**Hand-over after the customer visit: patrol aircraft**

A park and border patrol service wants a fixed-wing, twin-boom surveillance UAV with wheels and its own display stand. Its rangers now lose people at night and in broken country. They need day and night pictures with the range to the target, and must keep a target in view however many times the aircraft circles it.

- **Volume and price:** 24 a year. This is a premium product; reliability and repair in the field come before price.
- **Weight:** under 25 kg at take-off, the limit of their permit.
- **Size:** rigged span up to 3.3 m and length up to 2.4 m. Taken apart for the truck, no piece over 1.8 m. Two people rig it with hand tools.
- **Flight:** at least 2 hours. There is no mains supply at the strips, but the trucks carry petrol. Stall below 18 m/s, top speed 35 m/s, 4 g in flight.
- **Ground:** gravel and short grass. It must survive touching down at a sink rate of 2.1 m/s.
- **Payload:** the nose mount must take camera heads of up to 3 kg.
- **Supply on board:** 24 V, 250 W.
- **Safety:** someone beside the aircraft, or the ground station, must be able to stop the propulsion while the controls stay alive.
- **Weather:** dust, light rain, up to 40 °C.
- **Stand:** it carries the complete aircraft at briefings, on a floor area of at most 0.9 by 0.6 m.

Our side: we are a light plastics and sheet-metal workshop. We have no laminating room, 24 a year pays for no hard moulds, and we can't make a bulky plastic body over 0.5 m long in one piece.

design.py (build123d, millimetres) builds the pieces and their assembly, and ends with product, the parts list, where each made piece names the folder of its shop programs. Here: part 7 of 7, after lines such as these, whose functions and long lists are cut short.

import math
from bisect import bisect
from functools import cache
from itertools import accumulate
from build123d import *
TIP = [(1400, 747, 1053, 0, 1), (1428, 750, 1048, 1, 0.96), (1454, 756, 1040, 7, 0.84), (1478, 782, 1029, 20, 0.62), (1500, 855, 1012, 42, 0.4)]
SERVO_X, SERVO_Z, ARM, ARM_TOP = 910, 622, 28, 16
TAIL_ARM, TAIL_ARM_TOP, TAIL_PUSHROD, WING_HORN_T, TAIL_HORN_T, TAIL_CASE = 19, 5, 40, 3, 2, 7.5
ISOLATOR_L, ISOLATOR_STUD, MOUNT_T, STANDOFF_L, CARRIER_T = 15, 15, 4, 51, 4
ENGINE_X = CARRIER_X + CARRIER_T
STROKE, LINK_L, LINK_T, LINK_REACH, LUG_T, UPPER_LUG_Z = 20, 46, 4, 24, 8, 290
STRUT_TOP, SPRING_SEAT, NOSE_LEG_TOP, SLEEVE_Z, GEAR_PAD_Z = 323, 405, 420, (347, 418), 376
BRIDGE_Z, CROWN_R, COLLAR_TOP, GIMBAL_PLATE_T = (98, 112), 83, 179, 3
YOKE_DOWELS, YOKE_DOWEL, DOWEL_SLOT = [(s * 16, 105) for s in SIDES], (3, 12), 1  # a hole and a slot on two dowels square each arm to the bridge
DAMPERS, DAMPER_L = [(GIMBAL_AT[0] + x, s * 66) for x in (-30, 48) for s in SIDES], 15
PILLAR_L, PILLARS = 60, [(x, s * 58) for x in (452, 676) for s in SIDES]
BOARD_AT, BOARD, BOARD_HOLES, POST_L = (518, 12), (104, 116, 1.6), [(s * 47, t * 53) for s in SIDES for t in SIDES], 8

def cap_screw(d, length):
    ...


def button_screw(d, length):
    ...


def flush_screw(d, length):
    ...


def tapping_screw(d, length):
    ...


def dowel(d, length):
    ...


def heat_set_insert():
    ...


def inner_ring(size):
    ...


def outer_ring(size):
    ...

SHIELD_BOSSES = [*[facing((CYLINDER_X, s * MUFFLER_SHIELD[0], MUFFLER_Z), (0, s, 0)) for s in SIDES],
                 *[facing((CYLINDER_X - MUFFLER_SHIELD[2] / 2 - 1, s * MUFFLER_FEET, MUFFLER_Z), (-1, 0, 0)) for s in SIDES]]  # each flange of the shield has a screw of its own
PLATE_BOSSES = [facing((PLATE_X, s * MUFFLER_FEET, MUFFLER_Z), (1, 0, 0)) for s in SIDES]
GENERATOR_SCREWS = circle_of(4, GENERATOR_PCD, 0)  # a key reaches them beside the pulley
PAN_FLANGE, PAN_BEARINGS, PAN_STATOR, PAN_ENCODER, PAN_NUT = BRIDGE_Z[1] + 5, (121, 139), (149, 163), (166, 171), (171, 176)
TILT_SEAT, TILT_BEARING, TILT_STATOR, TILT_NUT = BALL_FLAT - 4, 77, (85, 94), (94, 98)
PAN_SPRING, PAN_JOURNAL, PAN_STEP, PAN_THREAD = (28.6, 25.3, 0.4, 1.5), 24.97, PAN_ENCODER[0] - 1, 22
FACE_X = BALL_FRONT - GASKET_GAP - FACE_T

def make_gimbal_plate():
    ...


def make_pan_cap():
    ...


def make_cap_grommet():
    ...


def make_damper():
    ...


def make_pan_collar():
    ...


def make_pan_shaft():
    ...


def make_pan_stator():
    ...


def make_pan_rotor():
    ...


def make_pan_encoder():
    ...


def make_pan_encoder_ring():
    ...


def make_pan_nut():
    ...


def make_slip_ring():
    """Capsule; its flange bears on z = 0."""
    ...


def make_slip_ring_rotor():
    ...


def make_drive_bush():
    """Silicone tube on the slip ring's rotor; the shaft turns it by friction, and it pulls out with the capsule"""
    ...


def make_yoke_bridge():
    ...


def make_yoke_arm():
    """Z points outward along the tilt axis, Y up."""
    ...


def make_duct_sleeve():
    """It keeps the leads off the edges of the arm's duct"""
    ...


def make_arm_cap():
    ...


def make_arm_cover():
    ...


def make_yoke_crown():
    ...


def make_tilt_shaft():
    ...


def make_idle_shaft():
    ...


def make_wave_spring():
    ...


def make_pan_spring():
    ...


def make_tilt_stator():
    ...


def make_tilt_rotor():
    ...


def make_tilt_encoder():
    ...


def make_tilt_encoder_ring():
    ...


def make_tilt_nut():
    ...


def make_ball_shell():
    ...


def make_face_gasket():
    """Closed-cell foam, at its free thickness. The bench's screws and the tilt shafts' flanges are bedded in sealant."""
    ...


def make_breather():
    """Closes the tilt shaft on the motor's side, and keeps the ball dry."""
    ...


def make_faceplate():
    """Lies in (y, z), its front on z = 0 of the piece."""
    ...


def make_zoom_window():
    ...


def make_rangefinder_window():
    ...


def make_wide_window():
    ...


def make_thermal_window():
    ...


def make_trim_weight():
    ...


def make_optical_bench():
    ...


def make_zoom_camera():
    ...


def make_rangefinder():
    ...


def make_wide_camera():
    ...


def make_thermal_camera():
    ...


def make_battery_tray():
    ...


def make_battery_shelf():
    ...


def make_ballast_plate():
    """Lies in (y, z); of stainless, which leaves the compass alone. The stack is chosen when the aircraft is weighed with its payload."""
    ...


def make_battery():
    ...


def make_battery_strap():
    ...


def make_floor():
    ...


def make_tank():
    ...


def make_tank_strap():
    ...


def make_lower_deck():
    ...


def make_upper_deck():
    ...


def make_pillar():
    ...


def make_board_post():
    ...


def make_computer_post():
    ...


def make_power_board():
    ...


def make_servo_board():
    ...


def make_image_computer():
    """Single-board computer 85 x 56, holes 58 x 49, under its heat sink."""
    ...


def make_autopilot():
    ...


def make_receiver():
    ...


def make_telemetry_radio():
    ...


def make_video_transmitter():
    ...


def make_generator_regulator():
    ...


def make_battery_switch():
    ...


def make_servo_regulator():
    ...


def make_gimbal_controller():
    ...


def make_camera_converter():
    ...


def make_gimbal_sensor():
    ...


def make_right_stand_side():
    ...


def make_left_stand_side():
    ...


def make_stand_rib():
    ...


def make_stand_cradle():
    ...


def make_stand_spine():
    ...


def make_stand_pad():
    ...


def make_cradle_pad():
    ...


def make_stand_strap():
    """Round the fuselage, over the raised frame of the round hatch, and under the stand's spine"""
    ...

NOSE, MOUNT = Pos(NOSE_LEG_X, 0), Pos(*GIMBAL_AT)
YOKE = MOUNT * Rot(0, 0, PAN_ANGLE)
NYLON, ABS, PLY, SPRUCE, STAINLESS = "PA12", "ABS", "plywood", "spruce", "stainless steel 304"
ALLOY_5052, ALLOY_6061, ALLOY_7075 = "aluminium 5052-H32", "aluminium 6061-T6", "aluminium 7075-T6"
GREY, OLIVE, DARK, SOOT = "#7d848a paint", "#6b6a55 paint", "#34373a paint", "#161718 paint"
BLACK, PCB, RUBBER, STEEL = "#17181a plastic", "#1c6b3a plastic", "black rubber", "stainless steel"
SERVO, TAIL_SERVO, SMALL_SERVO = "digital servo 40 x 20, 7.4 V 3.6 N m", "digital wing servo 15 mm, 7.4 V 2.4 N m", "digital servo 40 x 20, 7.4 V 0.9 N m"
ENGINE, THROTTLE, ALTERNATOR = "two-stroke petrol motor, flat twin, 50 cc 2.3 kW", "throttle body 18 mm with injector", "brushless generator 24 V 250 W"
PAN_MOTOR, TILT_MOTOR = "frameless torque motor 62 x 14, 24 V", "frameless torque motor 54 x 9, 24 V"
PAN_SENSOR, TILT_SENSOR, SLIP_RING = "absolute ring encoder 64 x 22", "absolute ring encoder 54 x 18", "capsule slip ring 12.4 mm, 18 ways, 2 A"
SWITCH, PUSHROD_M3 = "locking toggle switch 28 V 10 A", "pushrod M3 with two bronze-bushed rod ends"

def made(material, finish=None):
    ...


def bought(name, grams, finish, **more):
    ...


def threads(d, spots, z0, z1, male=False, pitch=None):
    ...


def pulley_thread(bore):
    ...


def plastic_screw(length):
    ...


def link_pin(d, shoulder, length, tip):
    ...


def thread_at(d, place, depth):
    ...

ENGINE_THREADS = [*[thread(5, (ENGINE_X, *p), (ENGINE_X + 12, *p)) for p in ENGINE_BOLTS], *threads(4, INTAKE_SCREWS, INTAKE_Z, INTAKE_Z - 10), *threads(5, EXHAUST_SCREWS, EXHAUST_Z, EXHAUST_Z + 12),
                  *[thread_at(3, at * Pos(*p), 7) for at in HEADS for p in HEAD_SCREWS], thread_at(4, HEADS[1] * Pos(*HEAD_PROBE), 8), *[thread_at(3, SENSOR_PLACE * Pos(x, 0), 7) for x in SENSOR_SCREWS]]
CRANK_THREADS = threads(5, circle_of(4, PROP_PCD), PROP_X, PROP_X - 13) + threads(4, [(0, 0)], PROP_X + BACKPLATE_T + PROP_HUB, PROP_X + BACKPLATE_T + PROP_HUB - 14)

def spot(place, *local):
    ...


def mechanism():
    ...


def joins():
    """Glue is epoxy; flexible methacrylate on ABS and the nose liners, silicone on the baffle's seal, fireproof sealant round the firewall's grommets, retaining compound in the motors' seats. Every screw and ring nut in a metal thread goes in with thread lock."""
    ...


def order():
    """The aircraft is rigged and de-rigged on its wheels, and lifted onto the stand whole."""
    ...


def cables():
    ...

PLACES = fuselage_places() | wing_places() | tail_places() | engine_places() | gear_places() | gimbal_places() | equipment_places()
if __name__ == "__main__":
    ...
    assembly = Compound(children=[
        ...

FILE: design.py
        *[at * make_gimbal_plate() for at in PLACES["Gimbal plate"]],  # Gimbal plate
        *[at * make_pan_cap() for at in PLACES["Pan cap"]],  # Pan cap
        *[at * make_cap_grommet() for at in PLACES["Cap grommet"]],  # Cap grommet
        *[at * make_damper() for at in PLACES["Damper"]],  # Damper
        *[at * heat_set_insert() for at in PLACES["Damper insert"]],  # Damper insert
        *[at * cap_screw(4, 8) for at in PLACES["Damper screw"]],  # Damper screw
        *[at * make_gimbal_controller() for at in PLACES["Gimbal controller"]],  # Gimbal controller
        *[at * make_pan_collar() for at in PLACES["Pan collar"]],  # Pan collar
        *[at * cap_screw(4, 8) for at in PLACES["Collar screw"]],  # Collar screw
        *[at * make_pan_shaft() for at in PLACES["Pan shaft"]],  # Pan shaft
        *[at * inner_ring(6805) for at in PLACES["Pan bearing inner"]],  # Pan bearing inner
        *[at * outer_ring(6805) for at in PLACES["Pan bearing outer"]],  # Pan bearing outer
        *[at * make_pan_stator() for at in PLACES["Pan stator"]],  # Pan stator
        *[at * make_pan_rotor() for at in PLACES["Pan rotor"]],  # Pan rotor
        *[at * make_pan_encoder() for at in PLACES["Pan encoder"]],  # Pan encoder
        *[at * make_pan_encoder_ring() for at in PLACES["Pan encoder ring"]],  # Pan encoder ring
        *[at * make_pan_nut() for at in PLACES["Pan nut"]],  # Pan nut
        *[at * make_pan_spring() for at in PLACES["Pan spring"]],  # Pan spring
        *[at * make_slip_ring() for at in PLACES["Slip ring"]],  # Slip ring
        *[at * make_slip_ring_rotor() for at in PLACES["Slip ring rotor"]],  # Slip ring rotor
        *[at * make_drive_bush() for at in PLACES["Drive bush"]],  # Drive bush
        *[at * button_screw(2.5, 5) for at in PLACES["Slip ring screw"]],  # Slip ring screw
        *[at * make_yoke_bridge() for at in PLACES["Yoke bridge"]],  # Yoke bridge
        *[at * cap_screw(3, 12) for at in PLACES["Bridge screw"]],  # Bridge screw
        *[at * make_yoke_crown() for at in PLACES["Yoke crown"]],  # Yoke crown
        *[at * button_screw(3, 8) for at in PLACES["Crown screw"]],  # Crown screw
        *[at * make_yoke_arm() for at in PLACES["Yoke arm"]],  # Yoke arm
        *[at * make_duct_sleeve() for at in PLACES["Duct sleeve"]],  # Duct sleeve
        *[at * cap_screw(3, 16) for at in PLACES["Yoke screw"]],  # Yoke screw
        *[at * dowel(*YOKE_DOWEL) for at in PLACES["Yoke dowel"]],  # Yoke dowel
        *[at * make_arm_cap() for at in PLACES["Arm cap"]],  # Arm cap
        *[at * button_screw(2.5, 6) for at in PLACES["Cap screw"]],  # Cap screw
        *[at * make_arm_cover() for at in PLACES["Arm cover"]],  # Arm cover
        *[at * cap_screw(3, 25) for at in PLACES["Arm cover screw"]],  # Arm cover screw
        *[at * make_tilt_shaft() for at in PLACES["Tilt shaft"]],  # Tilt shaft
        *[at * make_idle_shaft() for at in PLACES["Idle shaft"]],  # Idle shaft
        *[at * make_wave_spring() for at in PLACES["Wave spring"]],  # Wave spring
        *[at * flush_screw(3, 10) for at in PLACES["Tilt shaft screw"]],  # Tilt shaft screw
        *[at * inner_ring(6804) for at in PLACES["Tilt bearing inner"]],  # Tilt bearing inner
        *[at * outer_ring(6804) for at in PLACES["Tilt bearing outer"]],  # Tilt bearing outer
        *[at * make_tilt_stator() for at in PLACES["Tilt stator"]],  # Tilt stator
        *[at * make_tilt_rotor() for at in PLACES["Tilt rotor"]],  # Tilt rotor
        *[at * make_tilt_encoder() for at in PLACES["Tilt encoder"]],  # Tilt encoder
        *[at * make_tilt_encoder_ring() for at in PLACES["Tilt encoder ring"]],  # Tilt encoder ring
        *[at * make_tilt_nut() for at in PLACES["Tilt nut"]],  # Tilt nut
        *[at * make_ball_shell() for at in PLACES["Ball shell"]],  # Ball shell
        *[at * make_face_gasket() for at in PLACES["Face gasket"]],  # Face gasket
        *[at * make_breather() for at in PLACES["Breather"]],  # Breather
        *[at * make_faceplate() for at in PLACES["Faceplate"]],  # Faceplate
        *[at * flush_screw(3, 12) for at in PLACES["Face screw"]],  # Face screw
        *[at * flush_screw(3, 12) for at in PLACES["Bench screw"]],  # Bench screw
        *[at * make_zoom_window() for at in PLACES["Zoom window"]],  # Zoom window
        *[at * make_rangefinder_window() for at in PLACES["Rangefinder window"]],  # Rangefinder window
        *[at * make_wide_window() for at in PLACES["Wide window"]],  # Wide window
        *[at * make_thermal_window() for at in PLACES["Thermal window"]],  # Thermal window
        *[at * make_optical_bench() for at in PLACES["Optical bench"]],  # Optical bench
        *[at * make_zoom_camera() for at in PLACES["Zoom camera"]],  # Zoom camera

        *[at * make_rangefinder() for at in PLACES["Rangefinder"]],  # Rangefinder
        *[at * make_wide_camera() for at in PLACES["Wide camera"]],  # Wide camera
        *[at * make_thermal_camera() for at in PLACES["Thermal camera"]],  # Thermal camera
        *[at * cap_screw(3, 8) for at in PLACES["Camera screw"]],  # Camera screw
        *[at * make_gimbal_sensor() for at in PLACES["Gimbal sensor"]],  # Gimbal sensor
        *[at * make_camera_converter() for at in PLACES["Camera converter"]],  # Camera converter
        *[at * make_trim_weight() for at in PLACES["Trim weight"]],  # Trim weight
        *[at * cap_screw(3, 10) for at in PLACES["Trim screw"]],  # Trim screw
        *[at * make_battery_tray() for at in PLACES["Battery tray"]],  # Battery tray
        *[at * make_battery_shelf() for at in PLACES["Battery shelf"]],  # Battery shelf
        *[at * make_floor() for at in PLACES["Floor"]],  # Floor
        *[at * make_lower_deck() for at in PLACES["Lower deck"]],  # Lower deck
        *[at * make_upper_deck() for at in PLACES["Upper deck"]],  # Upper deck
        *[at * make_battery() for at in PLACES["Battery"]],  # Battery
        *[at * make_battery_strap() for at in PLACES["Battery strap"]],  # Battery strap
        *[at * make_ballast_plate() for at in PLACES["Ballast plate"]],  # Ballast plate
        *[at * heat_set_insert() for at in PLACES["Ballast insert"]],  # Ballast insert
        *[at * button_screw(4, 16) for at in PLACES["Ballast screw"]],  # Ballast screw
        *[at * make_tank() for at in PLACES["Tank"]],  # Tank
        *[at * make_tank_strap() for at in PLACES["Tank strap"]],  # Tank strap
        *[at * tapping_screw(2.9, 9.5) for at in PLACES["Deck screw"]],  # Deck screw
        *[at * make_pillar() for at in PLACES["Pillar"]],  # Pillar
        *[at * button_screw(3, 8) for at in PLACES["Pillar screw"]],  # Pillar screw
        *[at * make_board_post() for at in PLACES["Board post"]],  # Board post
        *[at * button_screw(3, 6) for at in PLACES["Board screw"]],  # Board screw
        *[at * make_power_board() for at in PLACES["Power board"]],  # Power board
        *[at * make_servo_board() for at in PLACES["Servo board"]],  # Servo board
        *[at * make_computer_post() for at in PLACES["Computer post"]],  # Computer post
        *[at * button_screw(2.5, 6) for at in PLACES["Computer screw"]],  # Computer screw
        *[at * make_image_computer() for at in PLACES["Image computer"]],  # Image computer
        *[at * make_generator_regulator() for at in PLACES["Generator regulator"]],  # Generator regulator
        *[at * make_battery_switch() for at in PLACES["Battery switch"]],  # Battery switch
        *[at * make_autopilot() for at in PLACES["Autopilot"]],  # Autopilot
        *[at * make_receiver() for at in PLACES["Receiver"]],  # Receiver
        *[at * make_telemetry_radio() for at in PLACES["Telemetry radio"]],  # Telemetry radio
        *[at * make_video_transmitter() for at in PLACES["Video transmitter"]],  # Video transmitter
        *[at * make_servo_regulator() for at in PLACES["Servo regulator"]],  # Servo regulator
        *[at * make_right_stand_side() for at in PLACES["Right stand side"]],  # Right stand side
        *[at * make_left_stand_side() for at in PLACES["Left stand side"]],  # Left stand side
        *[at * make_stand_rib() for at in PLACES["Stand rib"]],  # Stand rib
        *[at * make_stand_spine() for at in PLACES["Stand spine"]],  # Stand spine
        *[at * make_stand_cradle() for at in PLACES["Stand cradle"]],  # Stand cradle
        *[at * make_stand_pad() for at in PLACES["Stand pad"]],  # Stand pad
        *[at * make_cradle_pad() for at in PLACES["Cradle pad"]],  # Cradle pad
        *[at * make_stand_strap() for at in PLACES["Stand strap"]],  # Stand strap
    ])

    PIECES = {
        # Fuselage
        "Nose tub": made(NYLON, GREY),
        "Mid tub": made(NYLON, GREY),
        "Centre section": made(NYLON, GREY),
        "Front bulkhead": made(PLY),
        "Wing bulkhead": made(PLY),
        "Firewall": made(PLY),
        "Heat shield": made(STAINLESS),
        "Forward cover": made(ABS, OLIVE),
        "Hatch frame": made(NYLON),
        "Top hatch": made(NYLON, OLIVE),
        "Centre cover": made(NYLON, OLIVE),
        "Side panel": made(NYLON, GREY),
        "Round hatch": made(NYLON, GREY),
        "Hatch screw": plastic_screw(10),
        "Centre cover screw": plastic_screw(10),
        "Panel screw": plastic_screw(10),
        "Filler screw": plastic_screw(10),
        "Latch": bought("over-centre latch 50 mm", 7, STEEL),
        "Latch keeper": bought("latch keeper 14 x 22", 2, STEEL),
        "Latch screw": {"bought": "TAPPING 2.2x6.5"},
        "Nose probe": bought("air-data boom with flow vane", 38, "aluminium"),
        "Static tube": made(STAINLESS),
        "Static plug": bought("tube plug 2.35 x 5, stainless", 0.3, STEEL, material=STAINLESS),
        "Landing lamp": bought("LED landing lamp 12 V 5 W", 16, "#15171a plastic"),
        "Air thermometer": bought("outside air temperature probe", 4, GREY),
        "Mushroom antenna": bought("GNSS antenna, active, 5 V", 62, GREY),
        "Fuel filler": bought("flush fuel filler with check valve", 34, "brass"),
        "Filler gasket": made("rubber NBR", RUBBER),
        "Fuel vent": bought("vent mast for 3 mm hose, with a roll-over valve", 6, "brass"),
        "Belly whip": bought("video whip antenna 2.4 GHz", 9, GREY),
        "Safety switch": bought(SWITCH, 14, STEEL, threads=threads(12, [(0, 0)], 0, -9, True, 0.75)),
        "Master switch": bought(SWITCH, 14, STEEL, threads=threads(12, [(0, 0)], 0, -9, True, 0.75)),
        "Switch nut": bought(SWITCH, 1, STEEL, threads=threads(12, [(0, 0)], 0, 2.5, pitch=0.75)),
        # Wing
        "Right upper skin": made(PLY, GREY),
        "Right upper root skin": made(PLY, GREY),
        "Right lower skin": made(PLY, GREY),
        "Right lower root skin": made(PLY, GREY),
        "Right tip": made(NYLON, GREY),
        "Right probe cuff": made(NYLON, GREY),
        "Left upper skin": made(PLY, GREY),
        "Left upper root skin": made(PLY, GREY),
        "Left lower skin": made(PLY, GREY),
        "Left lower root skin": made(PLY, GREY),
        "Left tip": made(NYLON, GREY),
        "Left probe cuff": made(NYLON, GREY),
        "Root rib": made(PLY),
        "Saddle rib": made(PLY),
        "Flap rib": made(PLY),
        "Middle rib": made(PLY),
        "Aileron rib": made(PLY),
        "Tip rib": made(PLY),
        "First former": made(PLY),
        "Second former": made(PLY),
        "Third former": made(PLY),
        "Fourth former": made(PLY),
        "Root stringer": made(SPRUCE),
        "Front stringer": made(SPRUCE),
        "Crest stringer": made(SPRUCE),
        "Rear stringer": made(SPRUCE),
        "Middle stringer": made(SPRUCE),
        "Bay stringer": made(SPRUCE),
        "Root liner": made(NYLON, GREY),
        "Right inner liner": made(NYLON, GREY),
        "Right middle liner": made(NYLON, GREY),
        "Right outer liner": made(NYLON, GREY),
        "Left inner liner": made(NYLON, GREY),
        "Left middle liner": made(NYLON, GREY),
        "Left outer liner": made(NYLON, GREY),
        "Inner rear spar": made(PLY),
        "Outer rear spar": made(PLY),
        "Joiner": made(ALLOY_7075),
        "Spar sleeve": made(ALLOY_7075),
        "Main spar": made(ALLOY_7075),
        "Tip spar": made(ALLOY_7075),
        "Spar ring": made(PLY),
        "Joiner buffer": made("foam", RUBBER),
        "Tip spar ring": made(PLY),
        "Incidence pin": {"bought": "ISO2338 8x40"},
        "Wing tongue": made(ALLOY_6061),
        "Wing screw": {"bought": "ISO10642 M5x35"},
        "Wing socket": bought("blind-mate socket 26 mm, flanged and keyed: 16 ways 5 A, 2 coaxial, 1 air", 16, BLACK),
        "Wing plug": bought("blind-mate plug 26 mm, flanged and keyed: 16 ways 5 A, 2 coaxial, 1 air", 16, BLACK),
        "Float bush": bought("float bush 3.6 x 2.1 for a connector's flange", 0.3, STEEL, material=STAINLESS),
        "Socket screw": {"bought": "TAPPING 2.2x9.5"},
        "Plug screw": {"bought": "TAPPING 2.2x6.5"},
        "Hinge lug": made(NYLON, GREY),
        "Inner flap": made(NYLON, GREY),
        "Outer flap": made(NYLON, GREY),
        "Aileron": made(NYLON, GREY),
        "Surface cap": made(PLY, GREY),
        "Flap rod": made(ALLOY_7075),
        "Aileron rod": made(ALLOY_7075),
        "Cross pin": {"bought": "ISO2338 2x16"},
        "Wing horn": made(ALLOY_6061),
        "Wing servo": bought(SERVO, 66, BLACK),
        "Wing servo arm": bought(SERVO, 3, "aluminium", threads=threads(3, [(0, ARM)], ARM_TOP, ARM_TOP - WING_HORN_T)),
        "Wing servo screw": {"bought": "ISO4762 M3x12"},
        "Wing servo nut": {"bought": "ISO10511 M3"},
        "Wing pushrod": bought(PUSHROD_M3, 6, STEEL),
        "Wing arm pin": link_pin(3, 4, 4.2, 3),
        "Wing horn pin": link_pin(3, 4, 4.2, 3),
        "Servo frame": made(PLY),
        "Servo mount": made(PLY),
        "Servo cover": made(PLY, GREY),
        "Servo cover screw": {"bought": "TAPPING 2.2x6.5"},
        "Green lamp": bought("LED navigation lamp, green, 12 V 1 W", 4, "#1f8a4c plastic"),
        "Red lamp": bought("LED navigation lamp, red, 12 V 1 W", 4, "#c0281e plastic"),
        "Wing probe": bought("pitot probe 6 mm", 9, "aluminium"),
        # Booms and tail
        "Boom saddle": made(NYLON, GREY),
        "Boom sleeve": made(NYLON, GREY),
        "Boom": made(ALLOY_7075, SOOT),
        "Boom insert": made(NYLON),
        "Boom ring": made(ABS),
        "Boom carrier": made(ALLOY_7075),
        "Carrier ring": made(ABS),
        "Ring pin": {"bought": "ISO2338 2x8"},
        "Boom socket": bought("blind-mate socket 20 mm, flanged and keyed: 8 ways 5 A, 1 coaxial", 7, BLACK),
        "Boom plug": bought("blind-mate plug 20 mm, flanged and keyed: 8 ways 5 A, 1 coaxial", 7, BLACK),
        "Boom antenna": bought("telemetry antenna 900 MHz in a teardrop radome", 42, GREY),
        "Boom bolt": {"bought": "ISO4762 M5x55"},
        "Boom nut": {"bought": "ISO7040 M5"},
        "Fin root": made(NYLON, GREY),
        "Fin": made(NYLON, GREY),
        "Fin servo cover": made(NYLON, GREY),
        "Rudder": made(NYLON, GREY),
        "Rudder foot cap": made(PLY, GREY),
        "Rudder head cap": made(PLY, GREY),
        "Lamp fairing": made(NYLON, GREY),
        "Right stabilizer": made(NYLON, GREY),
        "Left stabilizer": made(NYLON, GREY),
        "Stabilizer servo cover": made(NYLON, GREY),
        "Right elevator": made(NYLON, GREY),
        "Left elevator": made(NYLON, GREY),
        "Elevator cap": made(PLY, GREY),
        "Fin guard": made(NYLON, SOOT),
        "Stabilizer guard": made(NYLON, SOOT),
        "Fin spar": made(ALLOY_7075),
        "Stabilizer spar": made(ALLOY_7075),
        "Rudder wire": made(STAINLESS),
        "Elevator wire": made(STAINLESS),
        "Stabilizer screw": {"bought": "TAPPING 2.9x19"},
        "Tail lamp": bought("LED anti-collision lamp, red, 12 V 2 W", 7, "#d8554c plastic"),
        "Beacon": bought("LED beacon, white, 12 V 2 W", 6, "#d9d6c3 plastic"),
        "Tail whip": bought("control whip antenna 433 MHz", 7, "#55595c plastic"),
        "Tail servo": bought(TAIL_SERVO, 32, BLACK),
        "Tail servo arm": bought(TAIL_SERVO, 1.5, "aluminium", threads=threads(2, [(0, TAIL_ARM)], TAIL_ARM_TOP, TAIL_ARM_TOP - TAIL_HORN_T)),
        "Tail servo screw": {"bought": "TAPPING 2.2x13"},
        "Tail horn": made(ALLOY_6061),
        "Tail pushrod": bought("pushrod M2 with two bronze-bushed rod ends", 2, STEEL),
        "Tail arm pin": link_pin(2, 3, 3.2, 2),
        "Tail horn pin": link_pin(2, 3, 3.2, 2),
        # Engine
        "Cowl hood": made(NYLON, GREY),
        "Right cowl": made(NYLON, GREY),
        "Left cowl": made(NYLON, GREY),
        "Hood screw": plastic_screw(10),
        "Cowl screw": plastic_screw(16),
        "Seam screw": plastic_screw(10),
        "Cowl block": made(NYLON),
        "Cowl block screw": {"bought": "TAPPING 2.9x16"},
        "Isolator": bought("rubber isolator 20 x 15, 55 Shore, M5 stud and nut", 13, RUBBER, threads=threads(5, [(0, 0)], 0, -ISOLATOR_STUD, True) + threads(5, [(0, 0)], ISOLATOR_L, 7)),
        "Isolator washer": bought("large washer 5.3 x 15 x 1.2", 1.5, STEEL),
        "Isolator nut": {"bought": "ISO7040 M5"},
        "Isolator screw": {"bought": "ISO4762 M5x10"},
        "Engine mount": made(ALLOY_6061),
        "Engine standoff": made(ALLOY_6061),
        "Engine bolt": {"bought": "ISO4762 M5x70"},
        "Engine carrier": made(ALLOY_6061),
        "Engine": bought(ENGINE, 1080, "aluminium", threads=ENGINE_THREADS),
        "Crankshaft": bought(ENGINE, 340, STEEL, threads=CRANK_THREADS),
        "Baffle": made(ALLOY_5052),
        "Baffle screw": {"bought": "ISO7380 M3x6"},
        "Baffle stud": {"bought": "STUD M3x8"},
        "Baffle nut": {"bought": "ISO10511 M3"},
        "Baffle plate": made(ALLOY_5052),
        "Baffle seal": made("silicone", RUBBER),
        "Head probe": bought("cylinder-head temperature probe M4", 1.5, STEEL, threads=threads(4, [(0, 0)], 0, -7, True)),
        "Crank sensor": bought("Hall crank sensor 5 V", 5, BLACK),
        "Sensor screw": {"bought": "ISO4762 M3x10"},
        "Trigger magnet": bought("samarium-cobalt disc magnet 6 x 3, good to 300 C", 0.7, STEEL),
        "Muffler": bought("muffler for a 50 cc twin", 170, "blackened steel", threads=[thread_at(4, at, 8) for at in SHIELD_BOSSES + PLATE_BOSSES]),
        "Muffler shield": made(STAINLESS),
        "Shield screw": {"bought": "ISO7380 M4x6"},
        "Muffler screw": {"bought": "ISO4762 M5x65"},
        "Throttle body": bought(THROTTLE, 85, "aluminium"),
        "Throttle shaft": bought(THROTTLE, 12, "brass"),
        "Intake screw": {"bought": "ISO4762 M4x12"},
        "Throttle servo": bought(SMALL_SERVO, 52, BLACK),
        "Servo spline": bought(SMALL_SERVO, 2, STEEL),
        "Throttle servo screw": {"bought": "ISO4762 M3x6"},
        "Generator": bought(ALTERNATOR, 300, BLACK, threads=threads(4, GENERATOR_SCREWS, ENGINE_X, ENGINE_X + 9)),
        "Generator shaft": bought(ALTERNATOR, 15, STEEL),
        "Generator screw": {"bought": "ISO4762 M4x10"},
        "Crank pulley": bought("toothed pulley HTD 3M, 40 teeth", 40, "aluminium", threads=pulley_thread(10)),
        "Generator pulley": bought("toothed pulley HTD 3M, 30 teeth", 24, "aluminium", threads=pulley_thread(6)),
        "Pulley screw": {"bought": "ISO4026 M4x5"},
        "Belt": bought("toothed belt HTD 3M 261 x 9", 6, RUBBER, material="rubber"),
        "Spinner plate": made(ALLOY_6061),
        "Propeller": bought("carbon pusher propeller 20 x 12, three blades", 190, BLACK),
        "Propeller washer": made(ALLOY_6061),
        "Propeller bolt": {"bought": "ISO4762 M5x40"},
        "Spinner": made(NYLON, SOOT),
        "Spinner screw": {"bought": "ISO4762 M4x30"},
        "Engine controller": bought("engine control unit 12 V, CAN", 85, BLACK),
        "Fuel pump": bought("fuel pump 12 V 3 bar with accumulator", 125, "aluminium"),
        "Ignition": bought("twin capacitive ignition 12 V", 130, "aluminium"),
        "Unit screw": {"bought": "ISO4762 M3x14"},
        "Unit nut": {"bought": "ISO10511 M3"},
        "Grommet": bought("blind firewall grommet 22, FKM, pierced for a hose and a lead", 6, RUBBER, material="rubber FKM"),
        "Harness grommet": bought("blind firewall grommet 22, FKM, pierced for five leads", 6, RUBBER, material="rubber FKM"),
        # Landing gear
        "Main gear": made(ALLOY_7075, DARK),
        "Leg insert": made(ALLOY_6061),
        "Leg pad": made("rubber CR", RUBBER),
        "Leg clamp": made(ALLOY_6061, DARK),
        "Leg bolt": {"bought": "ISO4762 M6x20"},
        "Leg clip": made(NYLON, SOOT),
        "Clip screw": {"bought": "ISO7380 M4x14"},
        "Clip nut": {"bought": "ISO10511 M4"},
        "Wheel hub": made(ALLOY_6061, DARK),
        "Main tyre": bought("tyre 115 x 42, foam-filled", 125, RUBBER, material="rubber"),
        "Nose tyre": bought("tyre 104 x 36, foam-filled", 90, RUBBER, material="rubber"),
        "Wheel bearing inner": {"bought": "BEARING 608-2RS", "material": "bearing steel 100Cr6"},
        "Wheel bearing outer": {"bought": "BEARING 608-2RS", "material": "bearing steel 100Cr6"},
        "Axle spacer": made(ALLOY_6061),
        "Axle collar": made(ALLOY_6061),
        "Main axle": {"bought": "ISO4762 M8x60"},
        "Nose axle": {"bought": "ISO7380 M8x70"},
        "Axle nut": {"bought": "ISO7040 M8"},
        "Nose fork": made(ALLOY_5052, DARK),
        "Nose strut": made(ALLOY_7075, "aluminium"),
        "Nose leg": made(ALLOY_7075, DARK),
        "Lower strut bush": bought("PTFE-lined steel bush 15 x 17 x 10", 3.5, STEEL),
        "Upper strut bush": bought("PTFE-lined steel bush 14 x 16 x 10", 3.3, STEEL),
        "Nose sleeve": made(ALLOY_6061, DARK),
        "Fork bolt": {"bought": "ISO4762 M8x16"},
        "Fork screw": {"bought": "ISO4762 M4x10"},
        "Sleeve insert": made(ALLOY_6061),
        "Sleeve screw": {"bought": "ISO7380 M4x14"},
        "Leg bush": made("acetal (POM)"),
        "Nose spring": made("spring steel"),
        "Guide screw": {"bought": "ISO4762 M5x110"},
        "Steering arm": made(ALLOY_6061),
        "Steering arm screw": {"bought": "ISO4762 M3x10"},
        "Link lug": made(ALLOY_6061, DARK),
        "Lug screw": {"bought": "ISO4762 M4x10"},
        "Torque link": made(ALLOY_6061, DARK),
        "Pivot pin": link_pin(4, 5, 4.2, 6),
        "Knee pin": link_pin(4, 5, 8.2, 6),
        "Knee nut": {"bought": "ISO10511 M4"},
        "Steering servo": bought(SERVO, 66, BLACK),
        "Steering servo arm": bought(SERVO, 3, "aluminium", threads=threads(3, [(0, ARM)], ARM_TOP, ARM_TOP - WING_HORN_T)),
        "Steering servo screw": {"bought": "TAPPING 2.9x9.5"},
        "Steering pushrod": bought(PUSHROD_M3, 6, STEEL),
        "Steering pin": link_pin(3, 4, 4.2, 3),
        # Gimbal
        "Gimbal plate": made(ALLOY_6061),
        "Pan cap": made(ALLOY_6061),
        "Cap grommet": bought("rubber grommet 9", 0.3, RUBBER, material="rubber"),
        "Damper": bought("rubber damper 15 x 15, M4 stud and nut", 6, RUBBER, threads=threads(4, [(0, 0)], 0, -6, True) + threads(4, [(0, 0)], DAMPER_L, DAMPER_L - 7)),
        "Damper insert": {"bought": "INSERT M4x8"},
        "Damper screw": {"bought": "ISO4762 M4x8"},
        "Gimbal controller": bought("two-axis gimbal controller 24 V 2 x 3 A", 24, BLACK),
        "Pan collar": made(ALLOY_6061, SOOT),
        "Collar screw": {"bought": "ISO4762 M4x8"},
        "Pan shaft": made(ALLOY_6061),
        "Pan bearing inner": {"bought": "BEARING 6805"},
        "Pan bearing outer": {"bought": "BEARING 6805"},
        "Pan stator": bought(PAN_MOTOR, 105, "copper"),
        "Pan rotor": bought(PAN_MOTOR, 48, STEEL),
        "Pan encoder": bought(PAN_SENSOR, 9, PCB),
        "Pan encoder ring": bought(PAN_SENSOR, 9, STEEL),
        "Pan nut": bought("ring nut M22 x 1, aluminium", 5, "aluminium", threads=threads(PAN_THREAD, [(0, 0)], *PAN_NUT, pitch=1)),
        "Pan spring": bought("wave spring washer 25 x 29, 3 high when free, 60 N at 1.5", 0.5, STEEL, material="spring steel", flexible=True),
        "Slip ring": bought(SLIP_RING, 9, BLACK),
        "Slip ring rotor": bought(SLIP_RING, 3, BLACK),
        "Drive bush": bought("silicone tube 7 x 13, 7 long", 0.8, "#cfd6d8 plastic", material="silicone"),
        "Slip ring screw": {"bought": "ISO7380 M2.5x5"},
        "Yoke bridge": made(ALLOY_6061),
        "Bridge screw": {"bought": "ISO4762 M3x12"},
        "Yoke crown": made(NYLON, GREY),
        "Crown screw": {"bought": "ISO7380 M3x8"},
        "Yoke arm": made(ALLOY_6061, GREY),
        "Duct sleeve": bought("silicone sleeve 7 x 0.45, 8 long", 0.1, RUBBER, material="silicone rubber"),
        "Yoke screw": {"bought": "ISO4762 M3x16"},
        "Yoke dowel": {"bought": "ISO2338 3x12"},
        "Arm cap": made(ALLOY_6061),
        "Cap screw": {"bought": "ISO7380 M2.5x6"},
        "Arm cover": made(NYLON, GREY),
        "Arm cover screw": {"bought": "ISO4762 M3x25"},
        "Tilt shaft": made(ALLOY_6061),
        "Idle shaft": made(ALLOY_6061),
        "Wave spring": bought("wave spring washer 20 x 24, 3 high when free, 30 N at 1.5", 0.3, STEEL, material="spring steel", flexible=True),
        "Tilt shaft screw": plastic_screw(10),
        "Tilt bearing inner": {"bought": "BEARING 6804"},
        "Tilt bearing outer": {"bought": "BEARING 6804"},
        "Tilt stator": bought(TILT_MOTOR, 56, "copper"),
        "Tilt rotor": bought(TILT_MOTOR, 28, STEEL),
        "Tilt encoder": bought(TILT_SENSOR, 7, PCB),
        "Tilt encoder ring": bought(TILT_SENSOR, 8, STEEL),
        "Tilt nut": bought("ring nut M18 x 1, aluminium", 3, "aluminium", threads=threads(18, [(0, 0)], *TILT_NUT, pitch=1)),
        "Ball shell": made(NYLON, GREY),
        "Face gasket": made("foam", BLACK),
        "Breather": bought("ribbed breather plug 13 mm with membrane and desiccant", 3, BLACK),
        "Faceplate": made(ALLOY_6061, GREY),
        "Face screw": plastic_screw(12),
        "Bench screw": {"bought": "ISO10642 M3x12"},
        "Zoom window": bought("coated glass window 72 x 2", 19, "clear", material="glass"),
        "Rangefinder window": bought("filter glass window 32 x 2", 3.5, "#4a2418 plastic", material="glass"),
        "Wide window": bought("coated glass window 42 x 2", 6, "#1d4a63 plastic", material="glass"),
        "Thermal window": bought("germanium window 56 x 2", 24, "#1f6b6b plastic", material="glass"),
        "Optical bench": made(ALLOY_6061),
        "Zoom camera": bought("daylight camera, 10 x zoom, 12 V 4 W", 210, BLACK),
        "Rangefinder": bought("laser rangefinder 5 V 1 W", 33, BLACK),
        "Wide camera": bought("wide-angle camera 5 V 1 W", 45, BLACK),
        "Thermal camera": bought("uncooled thermal imager 640 x 480, 5 V 2 W", 120, BLACK),
        "Camera screw": {"bought": "ISO4762 M3x8"},
        "Gimbal sensor": bought("inertial sensor 5 V", 4, BLACK),
        "Camera converter": bought("camera supply and video encoder, 24 V in, 12 V 6 W and 5 V 6 W out, Ethernet", 45, "aluminium"),
        "Trim weight": made(STAINLESS),
        "Trim screw": {"bought": "ISO4762 M3x10"},
        # Equipment
        "Battery tray": made(PLY),
        "Battery shelf": made(PLY),
        "Floor": made(PLY),
        "Lower deck": made(PLY),
        "Upper deck": made(PLY),
        "Battery": bought("lithium-ion pack 6S2P 21.6 V 8.4 Ah with protection and thermistor", 900, "#27457a plastic"),
        "Battery strap": bought("hook-and-loop strap 20 x 450", 6, BLACK, material="webbing", flexible=True),
        "Ballast plate": made(STAINLESS),
        "Ballast insert": {"bought": "INSERT M4x8"},
        "Ballast screw": {"bought": "ISO7380 M4x16"},
        "Tank": bought("polyethylene fuel tank 2.7 L with filter clunk and vent", 210, "#e6e2d3 plastic"),
        "Tank strap": bought("hook-and-loop strap 20 x 550", 7, BLACK, material="webbing", flexible=True),
        "Deck screw": {"bought": "TAPPING 2.9x9.5"},
        "Pillar": bought("aluminium pillar M3 x 60", 4, "aluminium", threads=threads(3, [(0, 0)], 0, 8) + threads(3, [(0, 0)], PILLAR_L, PILLAR_L - 8)),
        "Pillar screw": {"bought": "ISO7380 M3x8"},
        "Board post": bought("brass post M3 x 8", 1.3, "brass", threads=threads(3, [(0, 0)], 0, POST_L)),
        "Board screw": {"bought": "ISO7380 M3x6"},
        "Power board": made("FR4"),
        "Servo board": made("FR4"),
        "Computer post": bought("brass post M2.5 x 8", 0.9, "brass", threads=threads(2.5, [(0, 0)], 0, POST_L)),
        "Computer screw": {"bought": "ISO7380 M2.5x6"},
        "Image computer": bought("single-board image computer 10 W with a 24 V supply board", 90, PCB),
        "Generator regulator": bought("rectifier and regulator 25.5 V 250 W", 140, "aluminium"),
        "Battery switch": bought("dual ideal-diode battery switch 30 V 2 x 20 A, with soft start and an input for its toggle", 35, BLACK),
        "Autopilot": bought("autopilot with inertial sensors, compass, barometer and air-data inputs, 5 V, with a 7.4 V backup input", 75, "#d2691e plastic"),
        "Receiver": bought("safety pilot receiver 433 MHz, 5 V", 16, BLACK),
        "Telemetry radio": bought("telemetry radio 900 MHz 1 W, 5 V", 28, "aluminium"),
        "Video transmitter": bought("video transmitter 2.4 GHz, 12 V 9 W", 90, "aluminium"),
        "Servo regulator": bought("dual servo regulator 24 to 7.4 V, 20 A, two redundant converters", 75, "aluminium"),
        # Stand
        "Right stand side": made(PLY, SOOT),
        "Left stand side": made(PLY, SOOT),
        "Stand rib": made(PLY, SOOT),
        "Stand spine": made(ALLOY_6061, SOOT),
        "Stand cradle": made(PLY, SOOT),
        "Stand pad": made("foam", BLACK),
        "Cradle pad": made("foam", BLACK),
        "Stand strap": bought("flat polyester strap 5 x 1.5 x 1300, 500 N, with a runner", 12, BLACK, material="webbing", flexible=True),
    }
    product = {
        "name": "Twin-boom surveillance UAV",
        "yearly": 24,
        "pieces": {name: piece if "bought" in piece else {"folder": name.lower().replace(" ", "_"), **piece} for name, piece in PIECES.items()},
        **mechanism(),
        "joins": joins(),
        "stops": [{"joint": "stroke", "at": 0, "between": ["Guide screw-1", "Steering arm-1"]}, {"joint": "stroke", "at": STROKE, "between": ["Nose strut-1", "Nose leg-1"]}],
        "springs": [{"copy": "Nose spring-1", "from": ["strut", spot(NOSE, 0, 0, STRUT_TOP)], "to": ["steering", spot(NOSE, 0, 0, SPRING_SEAT)]}],
        "couples": [{"follows": "generator", "drive": "propeller", "between": ["Generator pulley-1", "Crank pulley-1"], "belt": "Belt-1"}],
        # The cameras carry nothing; the nose mount is rated for a gimbal of 3 kg, and the one drawn weighs 2.6.
        "tools": [{"on": "Faceplate-1", "at": spot(YOKE, FACE_X, 0, 0), "payload_kg": 0}, {"on": "Gimbal plate-1", "at": spot(MOUNT, 0, 0, COLLAR_TOP), "payload_kg": 3}],
        "balances": True,  # it flies
        "cables": cables(),
        "order": order(),
        "show": [{"move": {"pan": -60, "tilt": -35, "throttle": 20, "propeller": 720, "right flap": 35, "left flap": 35, "steering": 25}, "seconds": 1.5},
                 {"move": {"pan": 70, "tilt": -60, "throttle": 80, "propeller": 2160, "right flap": 0, "left flap": 0, "steering": -25, "elevator": -22, "right rudder": 22, "left rudder": 22}, "seconds": 1.5},
                 {"move": {"pan": 160, "tilt": -20, "propeller": 3960, "steering": 0, "elevator": 20, "right aileron": 20, "left aileron": -20, "right rudder": -22, "left rudder": -22}, "seconds": 1.5},
                 {"move": {"pan": 0, "tilt": 0, "throttle": 0, "propeller": 5040, "elevator": 0, "right aileron": 0, "left aileron": 0, "right rudder": 0, "left rudder": 0}, "seconds": 1.5}],
        # Its centre of mass lies at x 772 dry and 776 fuelled, 9 to 12 per cent of the mean chord ahead of the neutral point.
        "spec": {"grams": 20300, "size": [None, 2 * TIP[-1][0], None], "volts": 24, "watts": 250},
    }
